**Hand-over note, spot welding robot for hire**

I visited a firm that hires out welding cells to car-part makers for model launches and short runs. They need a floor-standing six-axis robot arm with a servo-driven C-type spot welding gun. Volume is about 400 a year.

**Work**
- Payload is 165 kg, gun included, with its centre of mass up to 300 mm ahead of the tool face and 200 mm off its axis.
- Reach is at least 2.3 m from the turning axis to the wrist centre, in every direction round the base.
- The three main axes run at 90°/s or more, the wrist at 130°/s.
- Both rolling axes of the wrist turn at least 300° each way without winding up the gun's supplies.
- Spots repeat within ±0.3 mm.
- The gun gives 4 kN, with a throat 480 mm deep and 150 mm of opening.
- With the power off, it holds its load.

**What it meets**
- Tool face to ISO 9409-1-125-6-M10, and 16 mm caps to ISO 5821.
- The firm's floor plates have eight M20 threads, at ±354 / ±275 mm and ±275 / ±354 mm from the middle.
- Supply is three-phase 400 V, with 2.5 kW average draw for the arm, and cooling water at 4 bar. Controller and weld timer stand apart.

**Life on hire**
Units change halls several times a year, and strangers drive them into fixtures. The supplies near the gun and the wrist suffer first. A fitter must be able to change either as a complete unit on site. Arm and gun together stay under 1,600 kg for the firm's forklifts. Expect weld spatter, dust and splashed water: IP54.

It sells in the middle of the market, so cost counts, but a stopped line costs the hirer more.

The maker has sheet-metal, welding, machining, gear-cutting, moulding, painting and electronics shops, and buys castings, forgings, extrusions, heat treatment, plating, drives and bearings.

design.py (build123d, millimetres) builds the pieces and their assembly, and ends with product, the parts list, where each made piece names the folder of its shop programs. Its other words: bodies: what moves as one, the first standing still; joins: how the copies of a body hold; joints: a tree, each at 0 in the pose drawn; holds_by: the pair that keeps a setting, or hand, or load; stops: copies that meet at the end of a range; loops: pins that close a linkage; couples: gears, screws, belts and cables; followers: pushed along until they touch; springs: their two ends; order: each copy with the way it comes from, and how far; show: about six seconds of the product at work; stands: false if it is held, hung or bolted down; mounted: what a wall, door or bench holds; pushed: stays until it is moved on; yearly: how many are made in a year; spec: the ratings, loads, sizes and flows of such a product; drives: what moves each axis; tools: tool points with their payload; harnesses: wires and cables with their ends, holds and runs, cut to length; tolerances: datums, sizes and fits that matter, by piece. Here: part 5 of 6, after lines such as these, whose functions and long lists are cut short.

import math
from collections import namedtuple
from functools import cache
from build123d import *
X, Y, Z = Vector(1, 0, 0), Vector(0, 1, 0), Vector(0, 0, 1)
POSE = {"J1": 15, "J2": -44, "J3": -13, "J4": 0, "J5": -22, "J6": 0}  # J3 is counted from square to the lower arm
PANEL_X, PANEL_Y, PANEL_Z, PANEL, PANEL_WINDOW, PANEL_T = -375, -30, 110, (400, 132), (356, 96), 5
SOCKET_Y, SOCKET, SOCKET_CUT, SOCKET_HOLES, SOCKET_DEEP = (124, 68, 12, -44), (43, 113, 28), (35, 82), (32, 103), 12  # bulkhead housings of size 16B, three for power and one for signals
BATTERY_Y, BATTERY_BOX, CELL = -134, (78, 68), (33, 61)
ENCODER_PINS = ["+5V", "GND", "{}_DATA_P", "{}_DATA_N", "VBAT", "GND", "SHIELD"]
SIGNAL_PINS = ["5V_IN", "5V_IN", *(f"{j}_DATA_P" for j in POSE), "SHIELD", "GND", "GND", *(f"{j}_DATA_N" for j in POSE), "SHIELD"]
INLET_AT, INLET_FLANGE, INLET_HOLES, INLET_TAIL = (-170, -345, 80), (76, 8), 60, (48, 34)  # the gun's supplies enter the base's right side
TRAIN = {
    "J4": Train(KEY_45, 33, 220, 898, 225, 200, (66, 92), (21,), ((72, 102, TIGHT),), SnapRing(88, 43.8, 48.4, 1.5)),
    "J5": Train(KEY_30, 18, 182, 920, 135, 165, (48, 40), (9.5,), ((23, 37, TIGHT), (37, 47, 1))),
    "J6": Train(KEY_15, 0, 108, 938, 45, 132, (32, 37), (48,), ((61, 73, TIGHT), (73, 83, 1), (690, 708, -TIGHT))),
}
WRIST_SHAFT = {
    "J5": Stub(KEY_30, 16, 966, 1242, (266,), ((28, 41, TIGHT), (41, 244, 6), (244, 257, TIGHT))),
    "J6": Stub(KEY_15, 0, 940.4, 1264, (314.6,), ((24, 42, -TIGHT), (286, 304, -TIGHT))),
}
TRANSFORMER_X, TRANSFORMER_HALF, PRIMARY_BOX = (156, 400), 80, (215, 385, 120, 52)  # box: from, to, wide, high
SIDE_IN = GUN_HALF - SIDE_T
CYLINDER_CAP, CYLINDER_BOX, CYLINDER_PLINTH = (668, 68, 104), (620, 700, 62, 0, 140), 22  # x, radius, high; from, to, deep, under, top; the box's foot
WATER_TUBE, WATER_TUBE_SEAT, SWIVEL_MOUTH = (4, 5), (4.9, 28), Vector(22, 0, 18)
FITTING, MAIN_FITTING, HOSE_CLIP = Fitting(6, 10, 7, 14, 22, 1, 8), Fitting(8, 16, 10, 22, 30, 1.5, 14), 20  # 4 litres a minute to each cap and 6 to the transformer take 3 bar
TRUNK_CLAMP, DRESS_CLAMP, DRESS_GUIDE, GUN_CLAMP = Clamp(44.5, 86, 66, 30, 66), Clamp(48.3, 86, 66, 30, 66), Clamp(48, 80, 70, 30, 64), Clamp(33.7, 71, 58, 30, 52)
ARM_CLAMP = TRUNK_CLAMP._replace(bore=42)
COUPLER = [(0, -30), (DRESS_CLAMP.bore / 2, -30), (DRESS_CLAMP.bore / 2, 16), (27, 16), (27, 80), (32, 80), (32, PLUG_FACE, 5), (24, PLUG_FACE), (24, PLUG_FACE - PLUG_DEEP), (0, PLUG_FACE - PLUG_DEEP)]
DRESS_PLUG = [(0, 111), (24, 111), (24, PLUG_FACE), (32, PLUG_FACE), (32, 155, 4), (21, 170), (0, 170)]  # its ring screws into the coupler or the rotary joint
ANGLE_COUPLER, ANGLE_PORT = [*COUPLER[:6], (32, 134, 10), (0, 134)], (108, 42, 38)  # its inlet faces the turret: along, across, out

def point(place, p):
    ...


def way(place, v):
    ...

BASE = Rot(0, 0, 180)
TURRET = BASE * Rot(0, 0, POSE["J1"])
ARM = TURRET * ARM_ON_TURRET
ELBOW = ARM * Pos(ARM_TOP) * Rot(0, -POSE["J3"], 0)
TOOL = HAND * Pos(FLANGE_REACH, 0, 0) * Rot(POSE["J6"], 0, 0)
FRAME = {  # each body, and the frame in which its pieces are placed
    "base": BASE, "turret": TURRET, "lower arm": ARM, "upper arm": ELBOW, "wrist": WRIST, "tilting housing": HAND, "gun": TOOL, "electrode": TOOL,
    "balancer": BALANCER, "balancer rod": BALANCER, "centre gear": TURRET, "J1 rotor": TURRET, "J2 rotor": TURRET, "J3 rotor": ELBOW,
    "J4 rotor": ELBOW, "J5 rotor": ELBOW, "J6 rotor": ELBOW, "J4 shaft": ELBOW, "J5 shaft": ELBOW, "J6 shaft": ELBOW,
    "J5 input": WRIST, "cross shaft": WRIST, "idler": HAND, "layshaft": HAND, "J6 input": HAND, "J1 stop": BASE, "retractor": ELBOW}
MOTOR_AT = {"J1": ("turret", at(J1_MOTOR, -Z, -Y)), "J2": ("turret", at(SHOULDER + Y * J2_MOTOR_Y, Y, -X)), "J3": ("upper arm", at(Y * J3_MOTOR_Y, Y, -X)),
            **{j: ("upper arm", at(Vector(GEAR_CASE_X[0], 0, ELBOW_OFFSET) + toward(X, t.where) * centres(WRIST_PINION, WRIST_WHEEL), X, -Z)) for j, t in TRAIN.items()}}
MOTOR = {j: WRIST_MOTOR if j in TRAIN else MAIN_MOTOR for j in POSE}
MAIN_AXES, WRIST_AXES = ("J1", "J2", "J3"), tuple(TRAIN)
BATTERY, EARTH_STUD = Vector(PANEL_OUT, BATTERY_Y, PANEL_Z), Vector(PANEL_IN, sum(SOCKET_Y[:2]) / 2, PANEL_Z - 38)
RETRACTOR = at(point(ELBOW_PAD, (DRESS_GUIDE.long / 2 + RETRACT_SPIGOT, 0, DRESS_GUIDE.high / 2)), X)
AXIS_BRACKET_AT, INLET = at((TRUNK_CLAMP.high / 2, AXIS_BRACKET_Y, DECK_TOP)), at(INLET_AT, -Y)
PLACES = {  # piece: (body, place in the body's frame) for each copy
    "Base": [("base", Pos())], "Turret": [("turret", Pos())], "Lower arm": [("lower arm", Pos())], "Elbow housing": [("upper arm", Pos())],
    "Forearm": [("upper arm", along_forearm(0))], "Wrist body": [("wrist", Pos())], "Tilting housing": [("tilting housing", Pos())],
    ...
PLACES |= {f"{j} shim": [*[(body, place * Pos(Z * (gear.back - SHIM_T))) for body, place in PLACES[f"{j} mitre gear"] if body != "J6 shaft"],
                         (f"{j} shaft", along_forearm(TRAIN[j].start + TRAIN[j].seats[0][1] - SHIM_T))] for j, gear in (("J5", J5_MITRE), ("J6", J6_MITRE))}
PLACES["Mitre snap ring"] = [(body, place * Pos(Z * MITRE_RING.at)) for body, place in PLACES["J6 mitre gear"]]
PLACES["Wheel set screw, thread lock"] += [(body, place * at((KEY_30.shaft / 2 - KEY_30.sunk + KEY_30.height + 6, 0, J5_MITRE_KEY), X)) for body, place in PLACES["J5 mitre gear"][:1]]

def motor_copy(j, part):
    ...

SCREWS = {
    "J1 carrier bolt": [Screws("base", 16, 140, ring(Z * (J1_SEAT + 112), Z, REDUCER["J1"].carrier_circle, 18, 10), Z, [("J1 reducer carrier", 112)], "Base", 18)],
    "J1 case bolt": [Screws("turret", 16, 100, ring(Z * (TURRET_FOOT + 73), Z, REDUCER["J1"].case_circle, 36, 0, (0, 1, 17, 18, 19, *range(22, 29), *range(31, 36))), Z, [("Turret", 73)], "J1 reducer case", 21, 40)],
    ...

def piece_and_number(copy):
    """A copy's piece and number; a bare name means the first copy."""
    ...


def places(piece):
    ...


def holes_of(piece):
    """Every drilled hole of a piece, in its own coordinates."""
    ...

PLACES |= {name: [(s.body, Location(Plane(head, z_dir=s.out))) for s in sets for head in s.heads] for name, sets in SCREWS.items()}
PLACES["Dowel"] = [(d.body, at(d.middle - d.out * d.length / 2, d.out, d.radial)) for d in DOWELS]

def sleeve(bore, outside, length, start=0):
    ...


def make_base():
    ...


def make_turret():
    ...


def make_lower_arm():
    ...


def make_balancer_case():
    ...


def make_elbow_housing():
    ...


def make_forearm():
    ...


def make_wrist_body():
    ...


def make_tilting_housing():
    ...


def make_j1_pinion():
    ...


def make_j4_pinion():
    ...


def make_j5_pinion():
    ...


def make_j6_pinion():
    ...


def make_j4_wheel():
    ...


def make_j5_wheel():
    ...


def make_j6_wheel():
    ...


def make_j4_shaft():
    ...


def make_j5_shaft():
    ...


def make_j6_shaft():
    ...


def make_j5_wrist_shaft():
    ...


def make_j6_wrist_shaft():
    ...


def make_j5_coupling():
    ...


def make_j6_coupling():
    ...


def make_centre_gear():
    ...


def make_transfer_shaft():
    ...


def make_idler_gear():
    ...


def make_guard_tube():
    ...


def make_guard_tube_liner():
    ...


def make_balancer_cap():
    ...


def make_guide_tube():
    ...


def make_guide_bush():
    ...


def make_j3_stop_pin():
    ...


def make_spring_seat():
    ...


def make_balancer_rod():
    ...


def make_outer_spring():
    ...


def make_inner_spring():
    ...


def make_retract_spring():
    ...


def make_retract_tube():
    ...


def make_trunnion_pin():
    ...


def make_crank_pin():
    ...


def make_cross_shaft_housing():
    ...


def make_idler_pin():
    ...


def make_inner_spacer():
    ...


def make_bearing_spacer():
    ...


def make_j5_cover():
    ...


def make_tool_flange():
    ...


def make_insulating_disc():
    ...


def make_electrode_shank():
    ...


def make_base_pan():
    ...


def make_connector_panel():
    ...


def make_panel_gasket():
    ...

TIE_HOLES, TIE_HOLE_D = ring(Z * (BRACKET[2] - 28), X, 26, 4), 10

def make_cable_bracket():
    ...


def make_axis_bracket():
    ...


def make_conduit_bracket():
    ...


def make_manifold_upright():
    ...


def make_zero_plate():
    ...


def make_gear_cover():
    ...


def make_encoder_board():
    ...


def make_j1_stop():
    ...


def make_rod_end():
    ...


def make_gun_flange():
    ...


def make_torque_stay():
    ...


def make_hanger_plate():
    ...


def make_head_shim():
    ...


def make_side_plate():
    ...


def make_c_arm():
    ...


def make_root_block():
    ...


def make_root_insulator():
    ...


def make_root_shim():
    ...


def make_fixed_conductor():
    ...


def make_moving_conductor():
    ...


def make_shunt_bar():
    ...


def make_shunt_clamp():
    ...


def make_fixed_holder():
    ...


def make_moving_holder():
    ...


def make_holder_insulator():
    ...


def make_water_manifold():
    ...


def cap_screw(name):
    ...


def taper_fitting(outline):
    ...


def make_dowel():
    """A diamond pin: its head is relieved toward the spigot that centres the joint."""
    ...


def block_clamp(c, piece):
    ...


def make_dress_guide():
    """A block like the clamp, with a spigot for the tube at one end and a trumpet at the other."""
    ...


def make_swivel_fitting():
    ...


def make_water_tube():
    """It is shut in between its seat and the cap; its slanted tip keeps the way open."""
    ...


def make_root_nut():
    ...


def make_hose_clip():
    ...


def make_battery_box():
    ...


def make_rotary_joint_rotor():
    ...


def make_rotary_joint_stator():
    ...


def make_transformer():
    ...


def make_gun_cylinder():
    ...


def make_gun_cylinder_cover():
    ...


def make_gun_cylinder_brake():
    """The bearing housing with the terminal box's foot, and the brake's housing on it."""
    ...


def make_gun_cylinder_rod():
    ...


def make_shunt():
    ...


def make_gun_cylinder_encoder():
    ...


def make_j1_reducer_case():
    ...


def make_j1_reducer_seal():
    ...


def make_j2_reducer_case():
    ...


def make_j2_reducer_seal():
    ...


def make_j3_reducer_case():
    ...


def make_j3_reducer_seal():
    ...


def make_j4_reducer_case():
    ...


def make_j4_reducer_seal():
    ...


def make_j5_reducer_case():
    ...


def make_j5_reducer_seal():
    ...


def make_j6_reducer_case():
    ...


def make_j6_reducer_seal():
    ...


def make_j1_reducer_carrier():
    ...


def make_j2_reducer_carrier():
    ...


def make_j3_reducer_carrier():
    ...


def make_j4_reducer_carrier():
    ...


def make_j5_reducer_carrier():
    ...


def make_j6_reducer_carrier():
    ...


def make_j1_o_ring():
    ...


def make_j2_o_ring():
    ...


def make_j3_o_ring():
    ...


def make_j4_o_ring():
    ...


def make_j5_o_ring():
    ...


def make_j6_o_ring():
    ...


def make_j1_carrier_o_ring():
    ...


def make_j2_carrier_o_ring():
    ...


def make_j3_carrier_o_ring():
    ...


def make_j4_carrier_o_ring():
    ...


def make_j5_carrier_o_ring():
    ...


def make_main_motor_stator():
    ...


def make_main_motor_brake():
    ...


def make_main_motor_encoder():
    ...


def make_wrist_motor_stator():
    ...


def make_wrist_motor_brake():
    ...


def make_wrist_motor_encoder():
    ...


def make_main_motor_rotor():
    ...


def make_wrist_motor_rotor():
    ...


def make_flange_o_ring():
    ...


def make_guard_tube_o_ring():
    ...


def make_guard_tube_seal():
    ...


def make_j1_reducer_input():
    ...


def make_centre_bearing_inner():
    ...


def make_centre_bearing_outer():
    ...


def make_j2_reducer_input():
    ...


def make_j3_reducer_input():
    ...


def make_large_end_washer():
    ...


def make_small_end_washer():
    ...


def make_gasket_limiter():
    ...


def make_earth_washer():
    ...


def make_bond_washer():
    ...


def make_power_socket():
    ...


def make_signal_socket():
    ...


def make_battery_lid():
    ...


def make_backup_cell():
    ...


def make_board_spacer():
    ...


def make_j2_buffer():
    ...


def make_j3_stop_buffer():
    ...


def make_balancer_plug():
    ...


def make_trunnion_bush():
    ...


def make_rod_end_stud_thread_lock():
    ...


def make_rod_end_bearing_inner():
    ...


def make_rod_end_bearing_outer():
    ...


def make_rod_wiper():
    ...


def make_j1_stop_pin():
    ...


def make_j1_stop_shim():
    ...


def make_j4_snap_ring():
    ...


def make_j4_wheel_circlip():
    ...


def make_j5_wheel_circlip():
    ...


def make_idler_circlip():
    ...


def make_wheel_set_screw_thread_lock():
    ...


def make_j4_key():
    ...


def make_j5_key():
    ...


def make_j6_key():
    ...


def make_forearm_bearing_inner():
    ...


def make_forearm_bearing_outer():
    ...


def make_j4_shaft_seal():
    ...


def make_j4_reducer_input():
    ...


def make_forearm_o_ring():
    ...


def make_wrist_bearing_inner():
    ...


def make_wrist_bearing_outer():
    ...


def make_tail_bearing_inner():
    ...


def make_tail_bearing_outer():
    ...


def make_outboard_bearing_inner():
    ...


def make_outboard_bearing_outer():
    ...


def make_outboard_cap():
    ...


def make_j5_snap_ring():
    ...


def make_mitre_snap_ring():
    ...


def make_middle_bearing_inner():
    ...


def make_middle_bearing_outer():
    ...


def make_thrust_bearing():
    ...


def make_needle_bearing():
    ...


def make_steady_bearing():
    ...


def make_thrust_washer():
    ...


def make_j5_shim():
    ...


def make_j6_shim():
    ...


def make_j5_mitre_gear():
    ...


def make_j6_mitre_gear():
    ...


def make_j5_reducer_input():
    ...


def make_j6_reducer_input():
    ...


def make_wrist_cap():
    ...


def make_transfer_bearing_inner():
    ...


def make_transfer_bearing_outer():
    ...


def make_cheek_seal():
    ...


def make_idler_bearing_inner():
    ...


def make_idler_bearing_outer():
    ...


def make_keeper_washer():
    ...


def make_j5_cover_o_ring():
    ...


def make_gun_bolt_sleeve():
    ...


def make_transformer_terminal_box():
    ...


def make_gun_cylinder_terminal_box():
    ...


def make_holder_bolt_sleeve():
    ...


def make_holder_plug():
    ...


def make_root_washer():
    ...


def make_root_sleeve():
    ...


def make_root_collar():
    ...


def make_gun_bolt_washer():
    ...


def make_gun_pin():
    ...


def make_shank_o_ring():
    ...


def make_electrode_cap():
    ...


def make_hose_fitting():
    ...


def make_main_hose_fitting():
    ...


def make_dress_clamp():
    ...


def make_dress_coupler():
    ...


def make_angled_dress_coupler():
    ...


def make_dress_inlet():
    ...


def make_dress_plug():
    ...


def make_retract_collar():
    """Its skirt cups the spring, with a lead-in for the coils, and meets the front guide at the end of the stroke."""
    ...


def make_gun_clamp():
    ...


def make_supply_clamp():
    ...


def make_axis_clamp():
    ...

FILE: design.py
def make_arm_clamp():
    return block_clamp(ARM_CLAMP, "Arm clamp")


def make_elbow_clamp():
    return block_clamp(ARM_CLAMP, "Elbow clamp")


def make_grease_nipple():
    return taper_fitting([(0, -7), (5, -7), (5, 7), (2.8, 9), (2.8, 12), (3.3, 13), (2.4, 16), (0, 16)])


def make_grease_plug():
    return taper_fitting(sleeve(0, 10, 9, -7))


def make_drum_plug():
    return make_grease_plug()


def placed(piece, shape):
    return [place * shape for place in places(piece)]


if __name__ == "__main__":
    assembly = Compound(children=[
        places("Base")[0] * make_base(),  # Base-1
        places("Turret")[0] * make_turret(),  # Turret-1
        places("Lower arm")[0] * make_lower_arm(),  # Lower arm-1
        places("Elbow housing")[0] * make_elbow_housing(),  # Elbow housing-1
        places("Forearm")[0] * make_forearm(),  # Forearm-1
        places("Wrist body")[0] * make_wrist_body(),  # Wrist body-1
        places("Tilting housing")[0] * make_tilting_housing(),  # Tilting housing-1
        places("J1 reducer case")[0] * make_j1_reducer_case(),  # J1 reducer case-1
        places("J1 reducer seal")[0] * make_j1_reducer_seal(),  # J1 reducer seal-1
        places("J2 reducer case")[0] * make_j2_reducer_case(),  # J2 reducer case-1
        places("J2 reducer seal")[0] * make_j2_reducer_seal(),  # J2 reducer seal-1
        places("J3 reducer case")[0] * make_j3_reducer_case(),  # J3 reducer case-1
        places("J3 reducer seal")[0] * make_j3_reducer_seal(),  # J3 reducer seal-1
        places("J4 reducer case")[0] * make_j4_reducer_case(),  # J4 reducer case-1
        places("J4 reducer seal")[0] * make_j4_reducer_seal(),  # J4 reducer seal-1
        places("J5 reducer case")[0] * make_j5_reducer_case(),  # J5 reducer case-1
        places("J5 reducer seal")[0] * make_j5_reducer_seal(),  # J5 reducer seal-1
        places("J6 reducer case")[0] * make_j6_reducer_case(),  # J6 reducer case-1
        places("J6 reducer seal")[0] * make_j6_reducer_seal(),  # J6 reducer seal-1
        places("J1 reducer carrier")[0] * make_j1_reducer_carrier(),  # J1 reducer carrier-1
        places("J2 reducer carrier")[0] * make_j2_reducer_carrier(),  # J2 reducer carrier-1
        places("J3 reducer carrier")[0] * make_j3_reducer_carrier(),  # J3 reducer carrier-1
        places("J4 reducer carrier")[0] * make_j4_reducer_carrier(),  # J4 reducer carrier-1
        places("J5 reducer carrier")[0] * make_j5_reducer_carrier(),  # J5 reducer carrier-1
        places("J6 reducer carrier")[0] * make_j6_reducer_carrier(),  # J6 reducer carrier-1
        places("J1 O-ring")[0] * make_j1_o_ring(),  # J1 O-ring-1
        places("J2 O-ring")[0] * make_j2_o_ring(),  # J2 O-ring-1
        places("J3 O-ring")[0] * make_j3_o_ring(),  # J3 O-ring-1
        places("J4 O-ring")[0] * make_j4_o_ring(),  # J4 O-ring-1
        places("J5 O-ring")[0] * make_j5_o_ring(),  # J5 O-ring-1
        places("J6 O-ring")[0] * make_j6_o_ring(),  # J6 O-ring-1
        places("J1 carrier O-ring")[0] * make_j1_carrier_o_ring(),  # J1 carrier O-ring-1
        places("J2 carrier O-ring")[0] * make_j2_carrier_o_ring(),  # J2 carrier O-ring-1
        places("J3 carrier O-ring")[0] * make_j3_carrier_o_ring(),  # J3 carrier O-ring-1
        places("J4 carrier O-ring")[0] * make_j4_carrier_o_ring(),  # J4 carrier O-ring-1
        places("J5 carrier O-ring")[0] * make_j5_carrier_o_ring(),  # J5 carrier O-ring-1
        *placed("Main motor stator", make_main_motor_stator()),  # Main motor stator
        *placed("Main motor brake", make_main_motor_brake()),  # Main motor brake
        *placed("Main motor encoder", make_main_motor_encoder()),  # Main motor encoder
        *placed("Wrist motor stator", make_wrist_motor_stator()),  # Wrist motor stator
        *placed("Wrist motor brake", make_wrist_motor_brake()),  # Wrist motor brake
        *placed("Wrist motor encoder", make_wrist_motor_encoder()),  # Wrist motor encoder
        *placed("Main motor rotor", make_main_motor_rotor()),  # Main motor rotor
        *placed("Wrist motor rotor", make_wrist_motor_rotor()),  # Wrist motor rotor
        *placed("Flange O-ring", make_flange_o_ring()),  # Flange O-ring
        places("Base pan")[0] * make_base_pan(),  # Base pan-1
        places("Guard tube")[0] * make_guard_tube(),  # Guard tube-1
        *placed("Guard tube liner", make_guard_tube_liner()),  # Guard tube liner
        places("Guard tube O-ring")[0] * make_guard_tube_o_ring(),  # Guard tube O-ring-1
        places("Guard tube seal")[0] * make_guard_tube_seal(),  # Guard tube seal-1
        places("J1 reducer input")[0] * make_j1_reducer_input(),  # J1 reducer input-1
        places("Centre gear")[0] * make_centre_gear(),  # Centre gear-1
        *placed("Centre bearing inner", make_centre_bearing_inner()),  # Centre bearing inner
        *placed("Centre bearing outer", make_centre_bearing_outer()),  # Centre bearing outer
        places("J1 pinion")[0] * make_j1_pinion(),  # J1 pinion-1
        places("J2 reducer input")[0] * make_j2_reducer_input(),  # J2 reducer input-1
        places("J3 reducer input")[0] * make_j3_reducer_input(),  # J3 reducer input-1
        places("J4 pinion")[0] * make_j4_pinion(),  # J4 pinion-1
        places("J5 pinion")[0] * make_j5_pinion(),  # J5 pinion-1
        places("J6 pinion")[0] * make_j6_pinion(),  # J6 pinion-1
        places("Large end washer")[0] * make_large_end_washer(),  # Large end washer-1
        *placed("Small end washer", make_small_end_washer()),  # Small end washer
        places("Panel gasket")[0] * make_panel_gasket(),  # Panel gasket-1
        *placed("Gasket limiter", make_gasket_limiter()),  # Gasket limiter
        *placed("Earth washer", make_earth_washer()),  # Earth washer
        places("J1 stop")[0] * make_j1_stop(),  # J1 stop-1
        places("J1 stop pin")[0] * make_j1_stop_pin(),  # J1 stop pin-1
        *placed("J1 stop shim", make_j1_stop_shim()),  # J1 stop shim
        places("Connector panel")[0] * make_connector_panel(),  # Connector panel-1
        *placed("Power socket", make_power_socket()),  # Power socket
        places("Signal socket")[0] * make_signal_socket(),  # Signal socket-1
        places("Battery box")[0] * make_battery_box(),  # Battery box-1
        places("Battery lid")[0] * make_battery_lid(),  # Battery lid-1
        *placed("Backup cell", make_backup_cell()),  # Backup cell
        *placed("Board spacer", make_board_spacer()),  # Board spacer
        places("Encoder board")[0] * make_encoder_board(),  # Encoder board-1
        *placed("J2 buffer", make_j2_buffer()),  # J2 buffer
        places("J3 stop pin")[0] * make_j3_stop_pin(),  # J3 stop pin-1
        places("J3 stop buffer")[0] * make_j3_stop_buffer(),  # J3 stop buffer-1
        places("Balancer case")[0] * make_balancer_case(),  # Balancer case-1
        places("Balancer plug")[0] * make_balancer_plug(),  # Balancer plug-1
        places("Balancer cap")[0] * make_balancer_cap(),  # Balancer cap-1
        places("Guide tube")[0] * make_guide_tube(),  # Guide tube-1
        *placed("Guide bush", make_guide_bush()),  # Guide bush
        places("Rod wiper")[0] * make_rod_wiper(),  # Rod wiper-1
        places("Outer spring")[0] * make_outer_spring(),  # Outer spring-1
        places("Inner spring")[0] * make_inner_spring(),  # Inner spring-1
        *placed("Trunnion bush", make_trunnion_bush()),  # Trunnion bush
        *placed("Trunnion pin", make_trunnion_pin()),  # Trunnion pin
        places("Balancer rod")[0] * make_balancer_rod(),  # Balancer rod-1

        places("Spring seat")[0] * make_spring_seat(),  # Spring seat-1
        places("Rod end")[0] * make_rod_end(),  # Rod end-1
        places("Rod end bearing outer")[0] * make_rod_end_bearing_outer(),  # Rod end bearing outer-1
        places("Rod end stud, thread lock")[0] * make_rod_end_stud_thread_lock(),  # Rod end stud, thread lock-1
        places("Rod end bearing inner")[0] * make_rod_end_bearing_inner(),  # Rod end bearing inner-1
        places("Crank pin")[0] * make_crank_pin(),  # Crank pin-1
        places("J4 shaft")[0] * make_j4_shaft(),  # J4 shaft-1
        places("J5 shaft")[0] * make_j5_shaft(),  # J5 shaft-1
        places("J6 shaft")[0] * make_j6_shaft(),  # J6 shaft-1
        places("J4 wheel")[0] * make_j4_wheel(),  # J4 wheel-1
        places("J5 wheel")[0] * make_j5_wheel(),  # J5 wheel-1
        places("J6 wheel")[0] * make_j6_wheel(),  # J6 wheel-1
        places("J4 snap ring")[0] * make_j4_snap_ring(),  # J4 snap ring-1
        places("J4 wheel circlip")[0] * make_j4_wheel_circlip(),  # J4 wheel circlip-1
        places("J5 wheel circlip")[0] * make_j5_wheel_circlip(),  # J5 wheel circlip-1
        places("Idler circlip")[0] * make_idler_circlip(),  # Idler circlip-1
        places("J5 wrist shaft")[0] * make_j5_wrist_shaft(),  # J5 wrist shaft-1
        places("J6 wrist shaft")[0] * make_j6_wrist_shaft(),  # J6 wrist shaft-1
        places("J5 coupling")[0] * make_j5_coupling(),  # J5 coupling-1
        places("J6 coupling")[0] * make_j6_coupling(),  # J6 coupling-1
        *placed("Wheel set screw, thread lock", make_wheel_set_screw_thread_lock()),  # Wheel set screw, thread lock
        places("J4 key")[0] * make_j4_key(),  # J4 key-1
        *placed("J5 key", make_j5_key()),  # J5 key
        *placed("J6 key", make_j6_key()),  # J6 key
        places("Forearm bearing inner")[0] * make_forearm_bearing_inner(),  # Forearm bearing inner-1
        places("Forearm bearing outer")[0] * make_forearm_bearing_outer(),  # Forearm bearing outer-1
        *placed("J4 shaft seal", make_j4_shaft_seal()),  # J4 shaft seal
        places("J4 reducer input")[0] * make_j4_reducer_input(),  # J4 reducer input-1
        places("Forearm O-ring")[0] * make_forearm_o_ring(),  # Forearm O-ring-1
        places("Zero plate")[0] * make_zero_plate(),  # Zero plate-1
        *placed("Wrist bearing inner", make_wrist_bearing_inner()),  # Wrist bearing inner
        *placed("Wrist bearing outer", make_wrist_bearing_outer()),  # Wrist bearing outer
        places("Tail bearing inner")[0] * make_tail_bearing_inner(),  # Tail bearing inner-1
        places("Tail bearing outer")[0] * make_tail_bearing_outer(),  # Tail bearing outer-1
        places("Middle bearing inner")[0] * make_middle_bearing_inner(),  # Middle bearing inner-1
        places("Middle bearing outer")[0] * make_middle_bearing_outer(),  # Middle bearing outer-1
        *placed("Steady bearing", make_steady_bearing()),  # Steady bearing
        places("Thrust washer")[0] * make_thrust_washer(),  # Thrust washer-1
        places("Thrust bearing")[0] * make_thrust_bearing(),  # Thrust bearing-1
        places("Needle bearing")[0] * make_needle_bearing(),  # Needle bearing-1
        *placed("J5 mitre gear", make_j5_mitre_gear()),  # J5 mitre gear
        *placed("J6 mitre gear", make_j6_mitre_gear()),  # J6 mitre gear
        places("J5 reducer input")[0] * make_j5_reducer_input(),  # J5 reducer input-1
        places("J6 reducer input")[0] * make_j6_reducer_input(),  # J6 reducer input-1
        places("Wrist cap")[0] * make_wrist_cap(),  # Wrist cap-1
        places("Outboard bearing inner")[0] * make_outboard_bearing_inner(),  # Outboard bearing inner-1
        places("Outboard bearing outer")[0] * make_outboard_bearing_outer(),  # Outboard bearing outer-1
        places("Outboard cap")[0] * make_outboard_cap(),  # Outboard cap-1
        *placed("Mitre snap ring", make_mitre_snap_ring()),  # Mitre snap ring
        places("J5 snap ring")[0] * make_j5_snap_ring(),  # J5 snap ring-1
        places("Cross shaft housing")[0] * make_cross_shaft_housing(),  # Cross shaft housing-1
        *placed("Transfer shaft", make_transfer_shaft()),  # Transfer shaft
        *placed("Transfer bearing inner", make_transfer_bearing_inner()),  # Transfer bearing inner
        *placed("Transfer bearing outer", make_transfer_bearing_outer()),  # Transfer bearing outer
        *placed("Bearing spacer", make_bearing_spacer()),  # Bearing spacer
        places("Inner spacer")[0] * make_inner_spacer(),  # Inner spacer-1
        places("Cheek seal")[0] * make_cheek_seal(),  # Cheek seal-1
        places("Idler pin")[0] * make_idler_pin(),  # Idler pin-1
        places("Idler gear")[0] * make_idler_gear(),  # Idler gear-1
        places("Idler bearing inner")[0] * make_idler_bearing_inner(),  # Idler bearing inner-1
        places("Idler bearing outer")[0] * make_idler_bearing_outer(),  # Idler bearing outer-1
        *placed("Keeper washer", make_keeper_washer()),  # Keeper washer
        places("Gear cover")[0] * make_gear_cover(),  # Gear cover-1
        places("J5 cover")[0] * make_j5_cover(),  # J5 cover-1
        places("J5 cover O-ring")[0] * make_j5_cover_o_ring(),  # J5 cover O-ring-1
        places("Tool flange")[0] * make_tool_flange(),  # Tool flange-1
        places("Insulating disc")[0] * make_insulating_disc(),  # Insulating disc-1
        places("Rotary joint rotor")[0] * make_rotary_joint_rotor(),  # Rotary joint rotor-1
        places("Rotary joint stator")[0] * make_rotary_joint_stator(),  # Rotary joint stator-1
        places("Torque stay")[0] * make_torque_stay(),  # Torque stay-1
        places("Gun flange")[0] * make_gun_flange(),  # Gun flange-1
        *placed("Gun bolt sleeve", make_gun_bolt_sleeve()),  # Gun bolt sleeve
        *placed("Gun bolt washer", make_gun_bolt_washer()),  # Gun bolt washer
        *placed("Gun pin", make_gun_pin()),  # Gun pin
        *placed("Hanger plate", make_hanger_plate()),  # Hanger plate
        *placed("Head shim", make_head_shim()),  # Head shim
        *placed("Side plate", make_side_plate()),  # Side plate
        places("C arm")[0] * make_c_arm(),  # C arm-1
        places("Manifold upright")[0] * make_manifold_upright(),  # Manifold upright-1
        places("Transformer")[0] * make_transformer(),  # Transformer-1
        places("Transformer terminal box")[0] * make_transformer_terminal_box(),  # Transformer terminal box-1
        places("Root block")[0] * make_root_block(),  # Root block-1
        places("Fixed conductor")[0] * make_fixed_conductor(),  # Fixed conductor-1
        places("Moving conductor")[0] * make_moving_conductor(),  # Moving conductor-1
        places("Shunt")[0] * make_shunt(),  # Shunt-1
        places("Shunt bar")[0] * make_shunt_bar(),  # Shunt bar-1
        *placed("Shunt clamp", make_shunt_clamp()),  # Shunt clamp
        places("Water manifold")[0] * make_water_manifold(),  # Water manifold-1
        places("Gun cylinder")[0] * make_gun_cylinder(),  # Gun cylinder-1
        places("Gun cylinder cover")[0] * make_gun_cylinder_cover(),  # Gun cylinder cover-1
        places("Gun cylinder brake")[0] * make_gun_cylinder_brake(),  # Gun cylinder brake-1
        places("Gun cylinder encoder")[0] * make_gun_cylinder_encoder(),  # Gun cylinder encoder-1
        places("Gun cylinder terminal box")[0] * make_gun_cylinder_terminal_box(),  # Gun cylinder terminal box-1
        places("Gun cylinder rod")[0] * make_gun_cylinder_rod(),  # Gun cylinder rod-1
        places("Moving holder")[0] * make_moving_holder(),  # Moving holder-1
        places("Holder insulator")[0] * make_holder_insulator(),  # Holder insulator-1
        *placed("Holder bolt sleeve", make_holder_bolt_sleeve()),  # Holder bolt sleeve
        places("Fixed holder")[0] * make_fixed_holder(),  # Fixed holder-1
        *placed("Holder plug", make_holder_plug()),  # Holder plug
        *placed("Root insulator", make_root_insulator()),  # Root insulator
        places("Root shim")[0] * make_root_shim(),  # Root shim-1
        *placed("Bond washer", make_bond_washer()),  # Bond washer
        *placed("Root sleeve", make_root_sleeve()),  # Root sleeve
        *placed("Root collar", make_root_collar()),  # Root collar
        *placed("Root washer", make_root_washer()),  # Root washer
        *placed("Root nut", make_root_nut()),  # Root nut
        *placed("Shank O-ring", make_shank_o_ring()),  # Shank O-ring
        *placed("Electrode shank", make_electrode_shank()),  # Electrode shank
        *placed("Water tube", make_water_tube()),  # Water tube
        *placed("Electrode cap", make_electrode_cap()),  # Electrode cap
        *placed("Hose fitting", make_hose_fitting()),  # Hose fitting
        *placed("Swivel fitting", make_swivel_fitting()),  # Swivel fitting
        *placed("Main hose fitting", make_main_hose_fitting()),  # Main hose fitting
        *placed("Hose clip", make_hose_clip()),  # Hose clip
        *placed("Cable bracket", make_cable_bracket()),  # Cable bracket
        *placed("Conduit bracket", make_conduit_bracket()),  # Conduit bracket
        *placed("Dress clamp", make_dress_clamp()),  # Dress clamp
        places("Dress coupler")[0] * make_dress_coupler(),  # Dress coupler-1
        places("Angled dress coupler")[0] * make_angled_dress_coupler(),  # Angled dress coupler-1
        places("Dress inlet")[0] * make_dress_inlet(),  # Dress inlet-1
        places("Axis bracket")[0] * make_axis_bracket(),  # Axis bracket-1
        places("Axis clamp")[0] * make_axis_clamp(),  # Axis clamp-1
        places("Supply clamp")[0] * make_supply_clamp(),  # Supply clamp-1
        *placed("Dress plug", make_dress_plug()),  # Dress plug
        *placed("Dress guide", make_dress_guide()),  # Dress guide
        places("Retract collar")[0] * make_retract_collar(),  # Retract collar-1
        places("Retract spring")[0] * make_retract_spring(),  # Retract spring-1
        *placed("Retract tube", make_retract_tube()),  # Retract tube
        *placed("Retract tube screw", cap_screw("Retract tube screw")),  # Retract tube screw
        places("Gun clamp")[0] * make_gun_clamp(),  # Gun clamp-1
        *placed("Arm clamp", make_arm_clamp()),  # Arm clamp
        places("Elbow clamp")[0] * make_elbow_clamp(),  # Elbow clamp-1
        *placed("Grease nipple", make_grease_nipple()),  # Grease nipple
        *placed("Grease plug", make_grease_plug()),  # Grease plug
        places("Drum plug")[0] * make_drum_plug(),  # Drum plug-1
        *placed("J5 shim", make_j5_shim()),  # J5 shim
        *placed("J6 shim", make_j6_shim()),  # J6 shim
        *placed("J1 carrier bolt", cap_screw("J1 carrier bolt")),  # J1 carrier bolt
        *placed("J1 case bolt", cap_screw("J1 case bolt")),  # J1 case bolt
        *placed("J2 case bolt", cap_screw("J2 case bolt")),  # J2 case bolt
        *placed("J2 carrier bolt", cap_screw("J2 carrier bolt")),  # J2 carrier bolt
        *placed("J3 case bolt", cap_screw("J3 case bolt")),  # J3 case bolt
        *placed("J3 carrier bolt", cap_screw("J3 carrier bolt")),  # J3 carrier bolt
        *placed("J4 case bolt", cap_screw("J4 case bolt")),  # J4 case bolt
        *placed("J4 carrier bolt", cap_screw("J4 carrier bolt")),  # J4 carrier bolt
        *placed("J5 case bolt", cap_screw("J5 case bolt")),  # J5 case bolt
        *placed("J5 carrier bolt", cap_screw("J5 carrier bolt")),  # J5 carrier bolt
        *placed("J6 case bolt", cap_screw("J6 case bolt")),  # J6 case bolt
        *placed("J6 carrier bolt, thread lock", cap_screw("J6 carrier bolt, thread lock")),  # J6 carrier bolt, thread lock
        *placed("Main motor screw, thread lock", cap_screw("Main motor screw, thread lock")),  # Main motor screw, thread lock
        *placed("Wrist motor screw, thread lock", cap_screw("Wrist motor screw, thread lock")),  # Wrist motor screw, thread lock
        places("J1 end screw, thread lock")[0] * cap_screw("J1 end screw, thread lock"),  # J1 end screw, thread lock-1
        places("J2 end screw, thread lock")[0] * cap_screw("J2 end screw, thread lock"),  # J2 end screw, thread lock-1
        places("J3 end screw, thread lock")[0] * cap_screw("J3 end screw, thread lock"),  # J3 end screw, thread lock-1
        places("J4 end screw, thread lock")[0] * cap_screw("J4 end screw, thread lock"),  # J4 end screw, thread lock-1
        places("J5 end screw, thread lock")[0] * cap_screw("J5 end screw, thread lock"),  # J5 end screw, thread lock-1
        places("J6 end screw, thread lock")[0] * cap_screw("J6 end screw, thread lock"),  # J6 end screw, thread lock-1
        *placed("Centre gear screw, thread lock", cap_screw("Centre gear screw, thread lock")),  # Centre gear screw, thread lock
        *placed("Guard tube screw, thread lock", cap_screw("Guard tube screw, thread lock")),  # Guard tube screw, thread lock
        *placed("Pan screw, thread lock", cap_screw("Pan screw, thread lock")),  # Pan screw, thread lock
        *placed("Panel screw", cap_screw("Panel screw")),  # Panel screw
        *placed("Socket screw", cap_screw("Socket screw")),  # Socket screw
        places("Lid screw")[0] * cap_screw("Lid screw"),  # Lid screw-1
        *placed("Spacer screw", cap_screw("Spacer screw")),  # Spacer screw
        *placed("Board screw", cap_screw("Board screw")),  # Board screw
        *placed("Earth screw", cap_screw("Earth screw")),  # Earth screw
        *placed("Bracket screw, thread lock", cap_screw("Bracket screw, thread lock")),  # Bracket screw, thread lock
        *placed("Conduit bracket screw, thread lock", cap_screw("Conduit bracket screw, thread lock")),  # Conduit bracket screw, thread lock
        *placed("Dress clamp screw", cap_screw("Dress clamp screw")),  # Dress clamp screw
        *placed("Dress guide screw", cap_screw("Dress guide screw")),  # Dress guide screw
        *placed("Gun clamp screw", cap_screw("Gun clamp screw")),  # Gun clamp screw
        *placed("Supply clamp screw", cap_screw("Supply clamp screw")),  # Supply clamp screw
        *placed("Axis clamp screw", cap_screw("Axis clamp screw")),  # Axis clamp screw
        *placed("Axis bracket screw, thread lock", cap_screw("Axis bracket screw, thread lock")),  # Axis bracket screw, thread lock
        *placed("Inlet screw", cap_screw("Inlet screw")),  # Inlet screw
        *placed("Elbow clamp screw", cap_screw("Elbow clamp screw")),  # Elbow clamp screw
        *placed("Arm clamp screw", cap_screw("Arm clamp screw")),  # Arm clamp screw
        *placed("Trunnion screw, thread lock", cap_screw("Trunnion screw, thread lock")),  # Trunnion screw, thread lock
        *placed("Crank pin screw, thread lock", cap_screw("Crank pin screw, thread lock")),  # Crank pin screw, thread lock
        *placed("Balancer cap bolt", cap_screw("Balancer cap bolt")),  # Balancer cap bolt
        *placed("Guide tube screw, thread lock", cap_screw("Guide tube screw, thread lock")),  # Guide tube screw, thread lock
        places("Spring seat bolt, thread lock")[0] * cap_screw("Spring seat bolt, thread lock"),  # Spring seat bolt, thread lock-1
        places("J3 stop bolt")[0] * cap_screw("J3 stop bolt"),  # J3 stop bolt-1
        *placed("Forearm bolt", cap_screw("Forearm bolt")),  # Forearm bolt
        *placed("Zero plate screw, thread lock", cap_screw("Zero plate screw, thread lock")),  # Zero plate screw, thread lock
        *placed("Cross housing screw, thread lock", cap_screw("Cross housing screw, thread lock")),  # Cross housing screw, thread lock
        *placed("Bearing keeper screw, thread lock", cap_screw("Bearing keeper screw, thread lock")),  # Bearing keeper screw, thread lock
        *placed("Idler screw, thread lock", cap_screw("Idler screw, thread lock")),  # Idler screw, thread lock
        *placed("Gear cover screw, thread lock", cap_screw("Gear cover screw, thread lock")),  # Gear cover screw, thread lock
        *placed("Stay root screw, thread lock", cap_screw("Stay root screw, thread lock")),  # Stay root screw, thread lock
        *placed("Stay screw, thread lock", cap_screw("Stay screw, thread lock")),  # Stay screw, thread lock
        *placed("Gun bolt, thread lock", cap_screw("Gun bolt, thread lock")),  # Gun bolt, thread lock
        *placed("Hanger screw, thread lock", cap_screw("Hanger screw, thread lock")),  # Hanger screw, thread lock
        *placed("Upright screw, thread lock", cap_screw("Upright screw, thread lock")),  # Upright screw, thread lock
        *placed("Manifold screw, thread lock", cap_screw("Manifold screw, thread lock")),  # Manifold screw, thread lock
        *placed("Cylinder screw, thread lock", cap_screw("Cylinder screw, thread lock")),  # Cylinder screw, thread lock
        *placed("Root bolt", cap_screw("Root bolt")),  # Root bolt
        *placed("Bond screw", cap_screw("Bond screw")),  # Bond screw
        *placed("Conductor screw", cap_screw("Conductor screw")),  # Conductor screw
        *placed("Shunt screw", cap_screw("Shunt screw")),  # Shunt screw
        *placed("Moving holder bolt, thread lock", cap_screw("Moving holder bolt, thread lock")),  # Moving holder bolt, thread lock
        *placed("Fixed holder bolt", cap_screw("Fixed holder bolt")),  # Fixed holder bolt
        *placed("Hose clip screw, thread lock", cap_screw("Hose clip screw, thread lock")),  # Hose clip screw, thread lock
        *placed("Dowel", make_dowel()),  # Dowel
    ])


# ================================================================ wiring
# The controller and the weld inverter stand in cabinets of their own, with the breakers and fuses of these rails; their stop circuit cuts the amplifiers and lets the brakes close.
#   400 V from six amplifiers, through three power sockets that each feed one main and one wrist motor:
#     18 A, 55 A at peak, to J1-J3 on 6 mm2, through 70 A contacts at both ends; 7.5 A, 22 A at peak, to J4-J6 on 1.5 mm2, through 40 A and 28 A contacts
#   90 V DC from the brake outputs: 0.4 A to each brake on 0.5 mm2, from the power sockets
#   5 V and a data pair from each encoder input: 0.15 A each, from the signal socket through the encoder board
#   6 V from four D cells: the encoders' counters, through a fuse on the encoder board
#   500 V 1000 Hz from the weld inverter: 50 A over a weld cycle on 35 mm2, from the dress inlet on the base; the secondary's fixed pole is earthed
#   400 V from the auxiliary amplifier: 4.5 A to the gun's cylinder, with its brake, encoder and the thermostat, from the dress inlet
MOTOR_CORES = [("U", "brown"), ("V", "black"), ("W", "grey"), ("PE", "green-yellow"), ("BRAKE_P", "red"), ("BRAKE_N", "white")]
ENCODER_COLOURS = ["red", "black", "white", "green", "yellow", "blue", "grey"]  # the last is the screen's sleeved drain wire, which the board's posts bond to the panel
REAR_BREAKOUT = Vector(-170, -105, 55)  # under the wrist motors and inboard of the dress's loop, where the leads of the elbow's four motors part


def plug(copy, by, frame, spot, out, **more):
    return {"on": copy, "by": by, "at": point(frame, spot), "out": way(frame, out), **more}


def clamp_hold(copy, middle):
    piece, k = piece_and_number(copy)
    place = places(piece)[k - 1]
    return {"by": copy, "at": point(place, Z * middle), "along": way(place, X)}


def tie(k, along, off):
    place = places("Cable bracket")[k - 1]
    return {"tie": f"Cable bracket-{k}", "at": point(place, sum(TIE_HOLES, Vector()) / len(TIE_HOLES) + X * off), "along": way(place, along)}


def breakout(frame, spot, along):
    return {"at": point(frame, spot), "along": way(frame, along)}


def led(frame, *spots):
    return [point(frame, spot) for spot in spots]


def covered(cover, *via):
    return {"via": list(via), "cover": cover}


def motor_wires(name, source, size, amps):
    """A main motor's loose wires, from the first pins of a socket."""
    return [["PE" if core == "PE" else f"{name}_{core}", f"{source}.{k}", f"{name} power.{k}", f"{0.5 if 'BRAKE' in core else size} mm2 flex 600 V {colour}",
             0.4 if "BRAKE" in core else 0 if core == "PE" else amps] for k, (core, colour) in enumerate(MOTOR_CORES, 1)]


def motor_cable(name, source, first, size, d, amps, load=None):
    """The small motors' power and brake share one torsion cable: from a socket's pins after the first to the motor, or to the same pins of a coupler."""
    return {"kind": f"4x{size}+2x0.5 robot cable 600 V", "d": d, "from": source, "to": load or f"{name} power",
            "cores": [["PE" if core == "PE" else f"{name}_{core}", str(first + k), str(first + k if load else k), f"{colour} 0.5 mm2" if "BRAKE" in core else colour,
                       0.4 if "BRAKE" in core else 0 if core == "PE" else amps] for k, (core, colour) in enumerate(MOTOR_CORES, 1)]}


def weld_wires(source, load):
    return [[net, f"{source}.{k}", f"{load}.{k}", f"35 mm2 flex 600 V {colour}", amps] for k, (net, colour, amps) in enumerate((("WELD_U", "black", 50), ("WELD_V", "black", 50), ("PE", "green-yellow", 0)), 1)]


def gun_cables(source, power, encoder, thermostat, feed, back, colour="black"):
    return [motor_cable("gun", source, 3, 1, 7.3, 4.5, power),
            {"kind": f"{colour} 6x0.25 screened robot cable", "d": 6.1, "from": source, "to": encoder, "amps": 0.15},
            {"kind": "2x0.34 screened robot cable", "d": 4.6, "from": source, "to": thermostat, "amps": 0.05},
            hose(source, feed, MAIN_FITTING.hose, colour), hose(source, back, MAIN_FITTING.hose, "black")]


def hose(start, end, d, colour):
    return {"kind": f"{colour} PU hose", "d": d, "from": start, "to": end}


def fitting(k):
    return plug(f"Hose fitting-{k}", "fitting", places("Hose fitting")[k - 1], Z * FITTING.high, Z)


def main_fitting(k):
    return plug(f"Main hose fitting-{k}", "fitting", places("Main hose fitting")[k - 1], Z * MAIN_FITTING.high, Z)


def swivel(k):
    return plug(f"Swivel fitting-{k}", "fitting", places("Swivel fitting")[k - 1], SWIVEL_MOUTH, X)


def to_elbow_motor(j, spot, behind):
    """From the breakout behind the elbow, round into a plug."""
    p = point(MOTOR_AT[j][1], spot)
    return led(ELBOW, (p + REAR_BREAKOUT - X * behind) / 2 - X * 75, p - X * behind)


POWER_SOCKET, SIGNAL_SOCKET = (places(name)[0] for name in ("Power socket", "Signal socket"))
POWER_CONTACTS = [Vector(14 * (k % 2 - 0.5), 11 * (k // 2 - 2.5), -SOCKET_DEEP) for k in range(2 * len(MOTOR_CORES))]
SIGNAL_CONTACTS = [Vector(7 * (k // 9 - 0.5), 7 * (k % 9 - 4), -SOCKET_DEEP) for k in range(len(SIGNAL_PINS))]
BOX_TOP = TRANSFORMER_HALF + PRIMARY_BOX[3]
ARM_HARNESS = {
    "name": "Arm", "after": "Panel gasket-1",
    "ends": {
        **{f"mains {n}": plug(f"Power socket-{n}", "ferrule", place, Z * -SOCKET_DEEP, -Z, pins={str(k): point(place, p) for k, p in enumerate(POWER_CONTACTS, 1)})
           for n, place in enumerate(places("Power socket"), 1)},
        **{f"{j} board": {"board": "Encoder board-1", "ref": f"J{k}", "keyed": "numbered sleeves, and lengths that reach one socket"} for k, j in enumerate(POSE, 1)},
        **{f"{j} {what}": plug(motor_copy(j, part), by, FRAME[body] * place, spot, MOTOR[j].way, keyed="coded inserts")
           for j, (body, place) in MOTOR_AT.items() for what, part, by, spot in (("power", "brake", f"M{MOTOR[j].socket} 6", MOTOR[j].power), ("encoder", "encoder", "M12 8", MOTOR[j].signal))},
        "inlet": plug("Dress inlet-1", "mould", BASE * INLET, Z * -INLET_TAIL[1], -Z, fitted_in_place=True),  # its crimped contacts snap in once they have passed J1
        "supply": plug("Angled dress coupler-1", "mould", places("Angled dress coupler")[0], (-ANGLE_PORT[2], 0, ANGLE_PORT[0]), -X),
        **{name: plug(f"{piece}-1", "mould", places(piece)[0], Z * COUPLER[0][1], -Z) for name, piece in (("coupler", "Angled dress coupler"), ("elbow coupler", "Dress coupler"))}},
    "holds": {
        "fan": breakout(BASE, (-175, 70, 65), Y), "base": tie(1, Y, 28), "turret": clamp_hold("Axis clamp-1", TRUNK_CLAMP.high / 2), "motors": tie(2, Y, -11),
        "heel": clamp_hold("Supply clamp-1", GUN_CLAMP.high / 2),
        "cheek": clamp_hold("Dress clamp-1", DRESS_CLAMP.high / 2), "shoulder": clamp_hold("Dress clamp-3", DRESS_CLAMP.high / 2),
        "arm foot": clamp_hold("Arm clamp-1", TRUNK_CLAMP.high / 2), "arm head": clamp_hold("Arm clamp-2", TRUNK_CLAMP.high / 2), "elbow": clamp_hold("Elbow clamp-1", TRUNK_CLAMP.high / 2),
        "gear case": tie(3, Y, -14), "rear": breakout(ELBOW, REAR_BREAKOUT, X)},
    "runs": [
        *[covered("sleeve", f"mains {n}", length, *led(BASE, (-290, y + 5, 110), (-255, y + 75, 100), (-195, y + 85, 75)), "fan") for n, (y, length) in enumerate(zip(SOCKET_Y, (390, 330, 275)), 1)],
        *[[f"{j} board", length, *led(BASE, (-295, -100, 120), (-270, 60, 135), (-235, 145, 115), (-190, 130, 80)), "fan"] for j, length in zip(POSE, (495, 480, 410, 435, 505, 365))],
        covered("sleeve", "fan", 425, *led(BASE, (-190, -20, 60), (-215, -110, 60), (-150, -165, 60)), "base"),
        covered("sleeve", "inlet", 275, *led(BASE, (-150, -210, 85)), "base"),
        covered("braid", "base", 1240, *led(BASE, (110, -120, 60), (215, -10, 50), (180, 140, 50), (60, 160, 50), (0, 60, 70), (0, 0, 180), (0, 0, 340)), "turret"),  # the cores lie loose and greased in the braid, so that each twists on its own
        covered("sleeve", "turret", 470, *led(TURRET, (-25, -15, 580), (-110, -45, 615), (-220, -49, 570)), "heel"),
        covered("sleeve", "heel", 610, *led(TURRET, (-435, -50, 415), (-510, 10, 360), (-505, 150, 348)), "supply"),
        covered("sleeve", "turret", 305, *led(TURRET, (12, -15, 555), (48, -55, 550), (64, -105, 485)), "motors"),
        covered("sleeve", "motors", 460, *led(TURRET, (85, -290, 470), (25, -425, 535), (-45, -420, 598)), "J1 power"),
        ["motors", 450, *led(TURRET, (75, -280, 490), (20, -370, 600), (-50, -330, 654)), "J1 encoder"],
        covered("sleeve", "motors", 380, *led(TURRET, (85, -270, 485), (40, -345, 610)), "J2 power"),
        ["motors", 400, *led(TURRET, (120, -290, 490), (135, -395, 630)), "J2 encoder"],
        covered("sleeve", "turret", 900, *led(TURRET, (5, 25, 565), (65, 90, 600), (200, 95, 590)), *led(ARM, (0, 100, -30), (40, 130, 100), (32, 180, 220)), "arm foot"),
        covered("conduit 37", "coupler", 254, "cheek"),
        covered("conduit 37", "cheek", 1110, *led(TURRET, (100, 400, 355), (350, 380, 365), (540, 330, 470), (550, 275, 630)), "shoulder"),
        covered("sleeve", "shoulder", 420, *led(ARM, (140, 145, -10), (108, 148, 80), (55, 178, 200)), "arm foot"),
        covered("sleeve", "arm foot", 445, *led(ARM, (15, 228, 510)), "arm head"),
        covered("sleeve", "arm head", 910, *led(ARM, (0, 274, 920), (0, 305, 990), (0, 375, 1060)), *led(ELBOW, (10, 385, 80), (110, 275, 230)), "elbow"),  # it passes J3's axis, so its length hardly changes
        covered("sleeve", "elbow", 585, *led(ELBOW, (250, 50, 425), (262, -80, 405), (232, -190, 355), (185, -228, 272)), "gear case"),
        covered("sleeve", "gear case", 355, *led(ELBOW, (40, -195, 135), (-60, -160, 115)), "rear"),
        *[covered("sleeve", "rear", length, *to_elbow_motor(j, MOTOR[j].power, 100), f"{j} power") for j, length in zip(("J3", *WRIST_AXES), (215, 250, 305, 355))],
        *[["rear", length, *to_elbow_motor(j, MOTOR[j].signal, 80), f"{j} encoder"] for j, length in zip(("J3", *WRIST_AXES), (250, 255, 350, 395))],
        covered("sleeve", "elbow", 315, *led(ELBOW, (248, 55, 430), (240, -35, 420)), "elbow coupler")],
    "wires": [*[wire for n, j in enumerate(MAIN_AXES, 1) for wire in motor_wires(j, f"mains {n}", 6, 18)], *weld_wires("inlet", "supply"), *weld_wires("coupler", "elbow coupler")],
    "cables": [*[{"kind": "6x0.14 screened robot cable", "d": 5, "from": f"{j} board", "to": f"{j} encoder",
                  "cores": [[net.format(j), str(k), str(k), colour, 0.15 if k < 3 else 0.02] for k, (net, colour) in enumerate(zip(ENCODER_PINS, ENCODER_COLOURS), 1)]} for j in POSE],
               *[motor_cable(j, f"mains {n}", 6, 1.5, 9, 7.5) for n, j in enumerate(WRIST_AXES, 1)],
               *gun_cables("inlet", *["supply"] * 5), *gun_cables("coupler", *["elbow coupler"] * 5)]}
# The wrist's dress is the part that wears: it unplugs at both ends, and is changed whole; its plugs are moulded on once the spring is threaded on.
# The collar's inner ring takes the sleeve along and turns with it, and the cores lie loose in the sleeve: so they slide, and spread J4's twist, from plug to plug.
# J4 and J5 draw the dress through the guides, out of the loop behind the elbow, within the collar's stroke; the spring draws it back.
WRIST_DRESS = {
    "name": "Wrist dress", "after": "Dress plug-2",
    "ends": {name: plug(copy, "mould", place, Z * DRESS_PLUG[-1][1], Z, fitted_in_place=True) for name, copy, place in zip(("elbow", "wrist"), ("Dress plug-1", "Dress plug-2"), places("Dress plug"))},
    "runs": [covered("sleeve", "elbow", 2380, *led(ELBOW, (-200, -80, 435), (-360, -120, 440), (-410, -190, 350), (-290, -195, 285), (-80, -172, 280)),
                     *led(ELBOW * RETRACTOR, *[Z * z for z in range(-60, 691, 125)]), *led(ELBOW, (1120, -165, 290)), "wrist")],
    "wires": weld_wires("elbow", "wrist"),
    "cables": gun_cables("elbow", *["wrist"] * 5)}
GUN_LEADS = {
    "name": "Gun leads", "after": "Dress plug-3",
    "ends": {
        "rotor": plug("Dress plug-3", "mould", places("Dress plug")[2], Z * DRESS_PLUG[-1][1], Z),
        "weld": plug("Transformer terminal box-1", "heavy-duty 3", TOOL, (310, -15, BOX_TOP), Z, row=way(TOOL, X), amps=135),
        "thermostat": plug("Transformer terminal box-1", "M12 4", TOOL, (240, -30, BOX_TOP), Z),
        "gun power": plug("Gun cylinder terminal box-1", "M23 6", TOOL, (CYLINDER_BOX[0], -95, 40), -X),
        "gun encoder": plug("Gun cylinder brake-1", "M12 8", TOOL, (698, SIDE_IN, 180), Y, exit=way(TOOL, -Z)),
        "feed": main_fitting(1), "return": main_fitting(2)},
    "holds": {"gun": clamp_hold("Gun clamp-1", GUN_CLAMP.high / 2)},
    "runs": [
        covered("sleeve", "rotor", 143, "gun"),
        covered("sleeve", "gun", 560, *led(TOOL, (370, -140, 40), (375, -165, 200), (340, -85, 295)), "weld"),
        ["gun", 460, *led(TOOL, (345, -125, 50), (285, -115, 200), (245, -60, 250)), "thermostat"],
        covered("sleeve", "gun", 295, *led(TOOL, (420, -112, 15)), "gun power"),
        ["gun", 1110, *led(TOOL, (355, -115, 60), (372, -55, 205), (365, 70, 215), (322, 112, 96), (379, 108, 24), (516, 105, -14), (612, 100, 14), (685, 92, 90)), "gun encoder"],
        ["gun", 390, *led(TOOL, (395, -150, 25), (420, -165, 135)), "feed"], ["gun", 425, *led(TOOL, (425, -150, 20), (456, -165, 135)), "return"]],
    "wires": weld_wires("rotor", "weld"),
    "cables": gun_cables("rotor", None, "gun encoder", "thermostat", "feed", "return", "blue")}
HARNESSES = [
    ARM_HARNESS, WRIST_DRESS, GUN_LEADS,
    {"name": "Signal", "after": "Encoder board-1",
     "ends": {"socket": plug("Signal socket-1", "ferrule", SIGNAL_SOCKET, Z * -SOCKET_DEEP, -Z, pins={str(k): point(SIGNAL_SOCKET, p) for k, p in enumerate(SIGNAL_CONTACTS, 1)}),
              "board": {"board": "Encoder board-1", "ref": "J7"}},
     "runs": [covered("twisted", "socket", 115, *led(BASE, (-312, -62, 116)), "board")],
     "wires": [[net, f"socket.{k}", f"board.{k}", *{"5V_IN": ("AWG22 red", 0.5), "GND": ("AWG22 black", 0.5), "SHIELD": ("AWG22 grey", 0)}.get(net, ("AWG24 white" if k < 9 else "AWG24 green", 0.02))] for k, net in enumerate(SIGNAL_PINS, 1)]},
    {"name": "Battery", "after": "Encoder board-1",
     "ends": {"box": plug("Battery box-1", "lead", BASE, BATTERY + X * PANEL_T, X), "board": {"board": "Encoder board-1", "ref": "J8"}},
     "runs": [["box", 135, *led(BASE, *[(x, BATTERY_Y + y, z) for x, y, z in ((-371, -15, 98), (-371, -60, 92), (-364, -71, 90), (-342, -66, 90))]), "board"]],
     "wires": [["BAT", "box.1", "board.1", "AWG26 red", 0.06], ["GND", "box.2", "board.2", "AWG26 black", 0.06]]},

    {"name": "Earth", "after": "Earth screw-1",
     "ends": {"socket": plug("Power socket-1", "ferrule", POWER_SOCKET, (-14, -33, -SOCKET_DEEP), -Z), "stud": plug("Earth screw-1", "ring M5", BASE, SCREWS["Earth screw"][0].heads[0], Z, row=way(BASE, X))},
     "runs": [["socket", 80, "stud"]], "wires": [["PE", "socket.1", "stud.1", "4 mm2 flex green-yellow"]]},
    {"name": "Base earth",
     "ends": {"socket": plug("Power socket-1", "ferrule", POWER_SOCKET, (14, 37, -SOCKET_DEEP), -Z), "stud": plug("Earth screw-2", "ring M5", BASE, SCREWS["Earth screw"][1].heads[0], -X, row=way(BASE, -Z))},
     "runs": [["socket", 500, *led(BASE, (-290, 160, 100), (-240, 250, 125), (-170, 230, 125), (-225, 110, 135)), "stud"]], "wires": [["PE", "socket.1", "stud.1", "4 mm2 flex green-yellow"]]},
    {"name": "Secondary earth",  # ties the fixed pole to PE, so that a fault from the primary trips the inverter's breaker
     "ends": {name: plug(f"Bond screw-{k}", "ring M8", TOOL, s.heads[0], out, row=way(TOOL, s.out)) for k, (name, s, out) in enumerate(zip(("pole", "case"), SCREWS["Bond screw"], (-X, X)), 1)},
     "runs": [["pole", 128, "case"]], "wires": [["PE", "pole.1", "case.1", "16 mm2 flex green-yellow"]]},
    {"name": "Fixed electrode water", "ends": {"feed": fitting(1), "return": fitting(2), "in": swivel(1), "out": swivel(2)},
     "holds": {"pair": breakout(TOOL, (500, -130, 160), Z), **{f"clip {k}": clamp_hold(f"Hose clip-{k}", 8) for k in (1, 2, 3)}},
     "runs": [["feed", 270, *led(TOOL, (455, -65, 275)), "pair"], ["return", 235, *led(TOOL, (482, -65, 260)), "pair"],
              ["pair", 740, *led(TOOL, (490, -140, -40), (330, -95, -170), (215, -50, -260), (205, -37, -335)), "clip 1"],
              ["clip 1", 245, *led(TOOL, (70, -35, -430)), "clip 2"], ["clip 2", 505, *led(TOOL, (65, -35, -700), (160, -35, -735)), "clip 3"],
              ["clip 3", 210, *led(TOOL, (540, -33, -738)), "in"], ["clip 3", 190, *led(TOOL, (530, -33, -726)), "out"]],
     "cables": [hose("feed", "in", FITTING.hose, "grey"), hose("out", "return", FITTING.hose, "grey")]},
    *[{"name": name, "ends": {"manifold": start, "load": end}, "runs": [["manifold", length, *led(TOOL, *spots), "load"]], "cables": [hose("manifold", "load", FITTING.hose, colour)]}
      for name, start, end, colour, length, spots in (
          ("Moving electrode feed", fitting(3), swivel(3), "blue", 1010, [(425, -50, 295), (430, -205, 185), (425, -200, -80), (450, -120, -235), (540, -56, -268)]),
          ("Moving electrode return", fitting(4), swivel(4), "black", 1015, [(462, -50, 290), (468, -200, 180), (448, -205, -90), (460, -125, -250), (545, -60, -282)]),
          ("Transformer feed", fitting(5), fitting(7), "blue", 420, [(370, 35, 275), (230, 25, 270), (180, 20, 180)]),
          ("Transformer return", fitting(6), fitting(8), "black", 480, [(400, 55, 265), (200, 50, 280), (160, 45, 200)]))],
]


# ================================================================ the product
def copies(*pieces):
    return [f"{piece}-{k + 1}" for piece in pieces for k in range(len(PLACES[piece]))]


YELLOW, BLACK, GREEN, OLIVE = "#f2c613 paint", "black paint", "#b9d3b4 paint", "#9e9d84 paint"
MADE = {  # material, finish: pieces
    ("ductile iron", BLACK): ["Base"],
    ("ductile iron", YELLOW): ["Turret", "Lower arm", "Balancer case", "Wrist body", "Tilting housing"],
    ("aluminium A356", YELLOW): ["Elbow housing", "Forearm"],
    ("aluminium 6061-T6", YELLOW): ["J5 cover"],
    ("aluminium 6061-T6", "aluminium"): ["Water manifold"],
    ("aluminium 6063-T6", BLACK): ["Retract tube"],
    ("aluminium 5052-H32", "aluminium"): ["Manifold upright"],
    ("aluminium 7075-T6", "aluminium"): ["Root block"],
    ("aluminium 7075-T6", "tin"): ["C arm"],  # plated, so that its two contact faces don't oxidise
    ("aluminium 7075-T6", BLACK): ["Gun flange"],
    ("aluminium 7075-T6", GREEN): ["Hanger plate"],
    ("aluminium 7075-T6", "#45473b paint"): ["Side plate"],
    ("case-hardening steel 16MnCr5", "steel"): ["J6 shaft", "Transfer shaft", "Idler gear", *(f"{j} wrist shaft" for j in WRIST_SHAFT)],
    ("alloy steel 42CrMo4", "steel"): ["J4 shaft", "J5 shaft", "J5 coupling", "J6 coupling", "Centre gear", "J1 pinion", *(f"{j} {gear}" for j in TRAIN for gear in ("pinion", "wheel"))],
    ("hardened shaft steel", "chrome"): ["Balancer rod"],
    ("alloy steel 42CrMo4", YELLOW): ["Trunnion pin", "Crank pin"],
    ("alloy steel 42CrMo4", "blackened steel"): ["Tool flange", "Idler pin", "J1 stop", "J3 stop pin", "Rod end"],
    ("steel C45", YELLOW): ["Balancer cap"],
    ("steel C45", "blackened steel"): ["Guard tube", "Guide tube", "Spring seat", "Cross shaft housing", "Bearing spacer", "Inner spacer"],
    ("spring steel", "blackened steel"): ["Outer spring", "Inner spring", "Retract spring"],
    ("mild steel S235", BLACK): ["Base pan", "Connector panel", "Conduit bracket", "Cable bracket", "Axis bracket", "Torque stay"],
    ("mild steel S235", YELLOW): ["Gear cover"],
    ("mild steel S235", "blackened steel"): ["Zero plate", "Shunt clamp"],
    ("phosphor bronze", "bronze"): ["Guide bush"],
    ("stainless steel 304", "stainless steel"): ["Root shim", "Head shim"],
    ("acetal (POM)", "black plastic"): ["Guard tube liner"],
    ("copper", "silver"): ["Fixed conductor", "Fixed holder", "Moving holder"],
    ("copper", "#33291f paint"): ["Moving conductor", "Shunt bar"],  # insulating epoxy, masked off their silvered contact faces
    ("phenolic laminate", "black plastic"): ["Insulating disc", "Holder insulator", "Root insulator"],
    ("foam", "black rubber"): ["Panel gasket"],
    ("FR4", "green"): ["Encoder board"],
}


def thread(male, d, pitch, start, end):
    return {"male": male, "d": d, "pitch": pitch, "from": list(start), "to": list(end)}


def tapped_threads(piece):
    return [thread(False, h.tap, h.pitch, h.mouth, h.mouth - h.out * h.thread) for h in holes_of(piece) if h.tap]


def bought(name, grams, finish="steel", material="steel", **more):
    return {"bought": name, "grams": grams, "finish": finish, "material": material, **more}


def stud(d, pitch, length):
    return [thread(True, d, pitch, (0, 0, 0), (0, 0, -length))]


REDUCER_SOLD = {  # name; grams of case, carrier with its discs and cranks, input gear
    "J1": ("hollow cycloidal reducer, RV-500C class, ratio 37.34, 4900 N m, with main bearings", (46000, 62000, 4900)),
    "J2": ("cycloidal reducer, RV-500N class, through-bolted carrier, ratio 192.75, 4900 N m, with main bearings", (17500, 38600, 1100)),
    "J3": ("cycloidal reducer, RV-500N class, tapped carrier, ratio 192.75, 4900 N m, with main bearings", (17500, 38600, 1100)),
    "J4": ("single-stage cycloidal reducer, TwinSpin TS 220 class, splined hollow input shaft, ratio 125, 1000 N m, with main bearings", (4700, 8200, 900)),
    "J5": ("cycloidal reducer, RV-100N class, input shaft, ratio 121, 1000 N m, with main bearings", (5100, 8200, 500)),
    "J6": ("cycloidal reducer, RV-60N class, input shaft, ratio 81, 600 N m, with main bearings", (3600, 5200, 120))}
MOTOR_SOLD = {  # name; grams of stator, rotor, brake, encoder
    "Main": ("AC servo motor 400 V 5.5 kW 18 A, 30 N m, 90 N m peak, 4000 rpm, with 60 N m brake and absolute encoder", (17500, 8000, 6000, 500)),
    "Wrist": ("AC servo motor 400 V 2.5 kW 7.5 A, 12 N m, 36 N m peak, 4000 rpm, with 12 N m brake and absolute encoder", (6500, 3300, 2300, 300))}
BEARING_AT = {"Centre": "6822", "Forearm": "6009", "Wrist": "6006", "Middle": "6006", "Tail": "6202", "Outboard": "6902", "Transfer": "6202", "Idler": "6201"}
BEARING_GRAMS = {"6902": 16, "6822": 500, "6009": 245, "6006": 116, "6202": 45, "6201": 37}
CYLINDER_SOLD = "electric servo cylinder, roller screw actuator, 400 V 2 kW, 6 kN, stroke 200, with brake and absolute encoder"
TRANSFORMER_SOLD = "water-cooled welding transformer with rectifier, thermostat and PE terminal on its earthed case, 500 V 1000 Hz, 90 kVA"
COUPLER_SOLD = "multi-{} for weld power 630 V 135 A, servo power, signals and water"
ROTARY_SOLD = "rotary joint for spot guns, ISO 9409-1-125, 1500 N m, with slip rings for weld power 630 V 135 A, servo power and signals, and two water ways"
PAINTED_OVER = {  # the heads that show are sprayed with their link
    **dict.fromkeys(("J1 case bolt", "J2 case bolt", "J3 case bolt", "J3 carrier bolt", "J4 case bolt", "J4 carrier bolt", "J5 case bolt", "J6 case bolt", "Forearm bolt", "Gear cover screw, thread lock",
                     "Trunnion screw, thread lock", "Crank pin screw, thread lock", "Balancer cap bolt", "Guide tube screw, thread lock"), YELLOW),
    "Hanger screw, thread lock": GREEN, **dict.fromkeys(("Upright screw, thread lock", "Manifold screw, thread lock", "Moving holder bolt, thread lock", "Fixed holder bolt", "Earth screw", "Bond screw"), "zinc steel")}
PIECES = {
    **{name: {"folder": name.lower().replace(" ", "_"), "material": material, "finish": finish} for (material, finish), names in MADE.items() for name in names},
    **{name: {"bought": f"ISO4762 M{sets[0].size}x{sets[0].length}", "finish": PAINTED_OVER.get(name, "blackened steel")} for name, sets in SCREWS.items()},
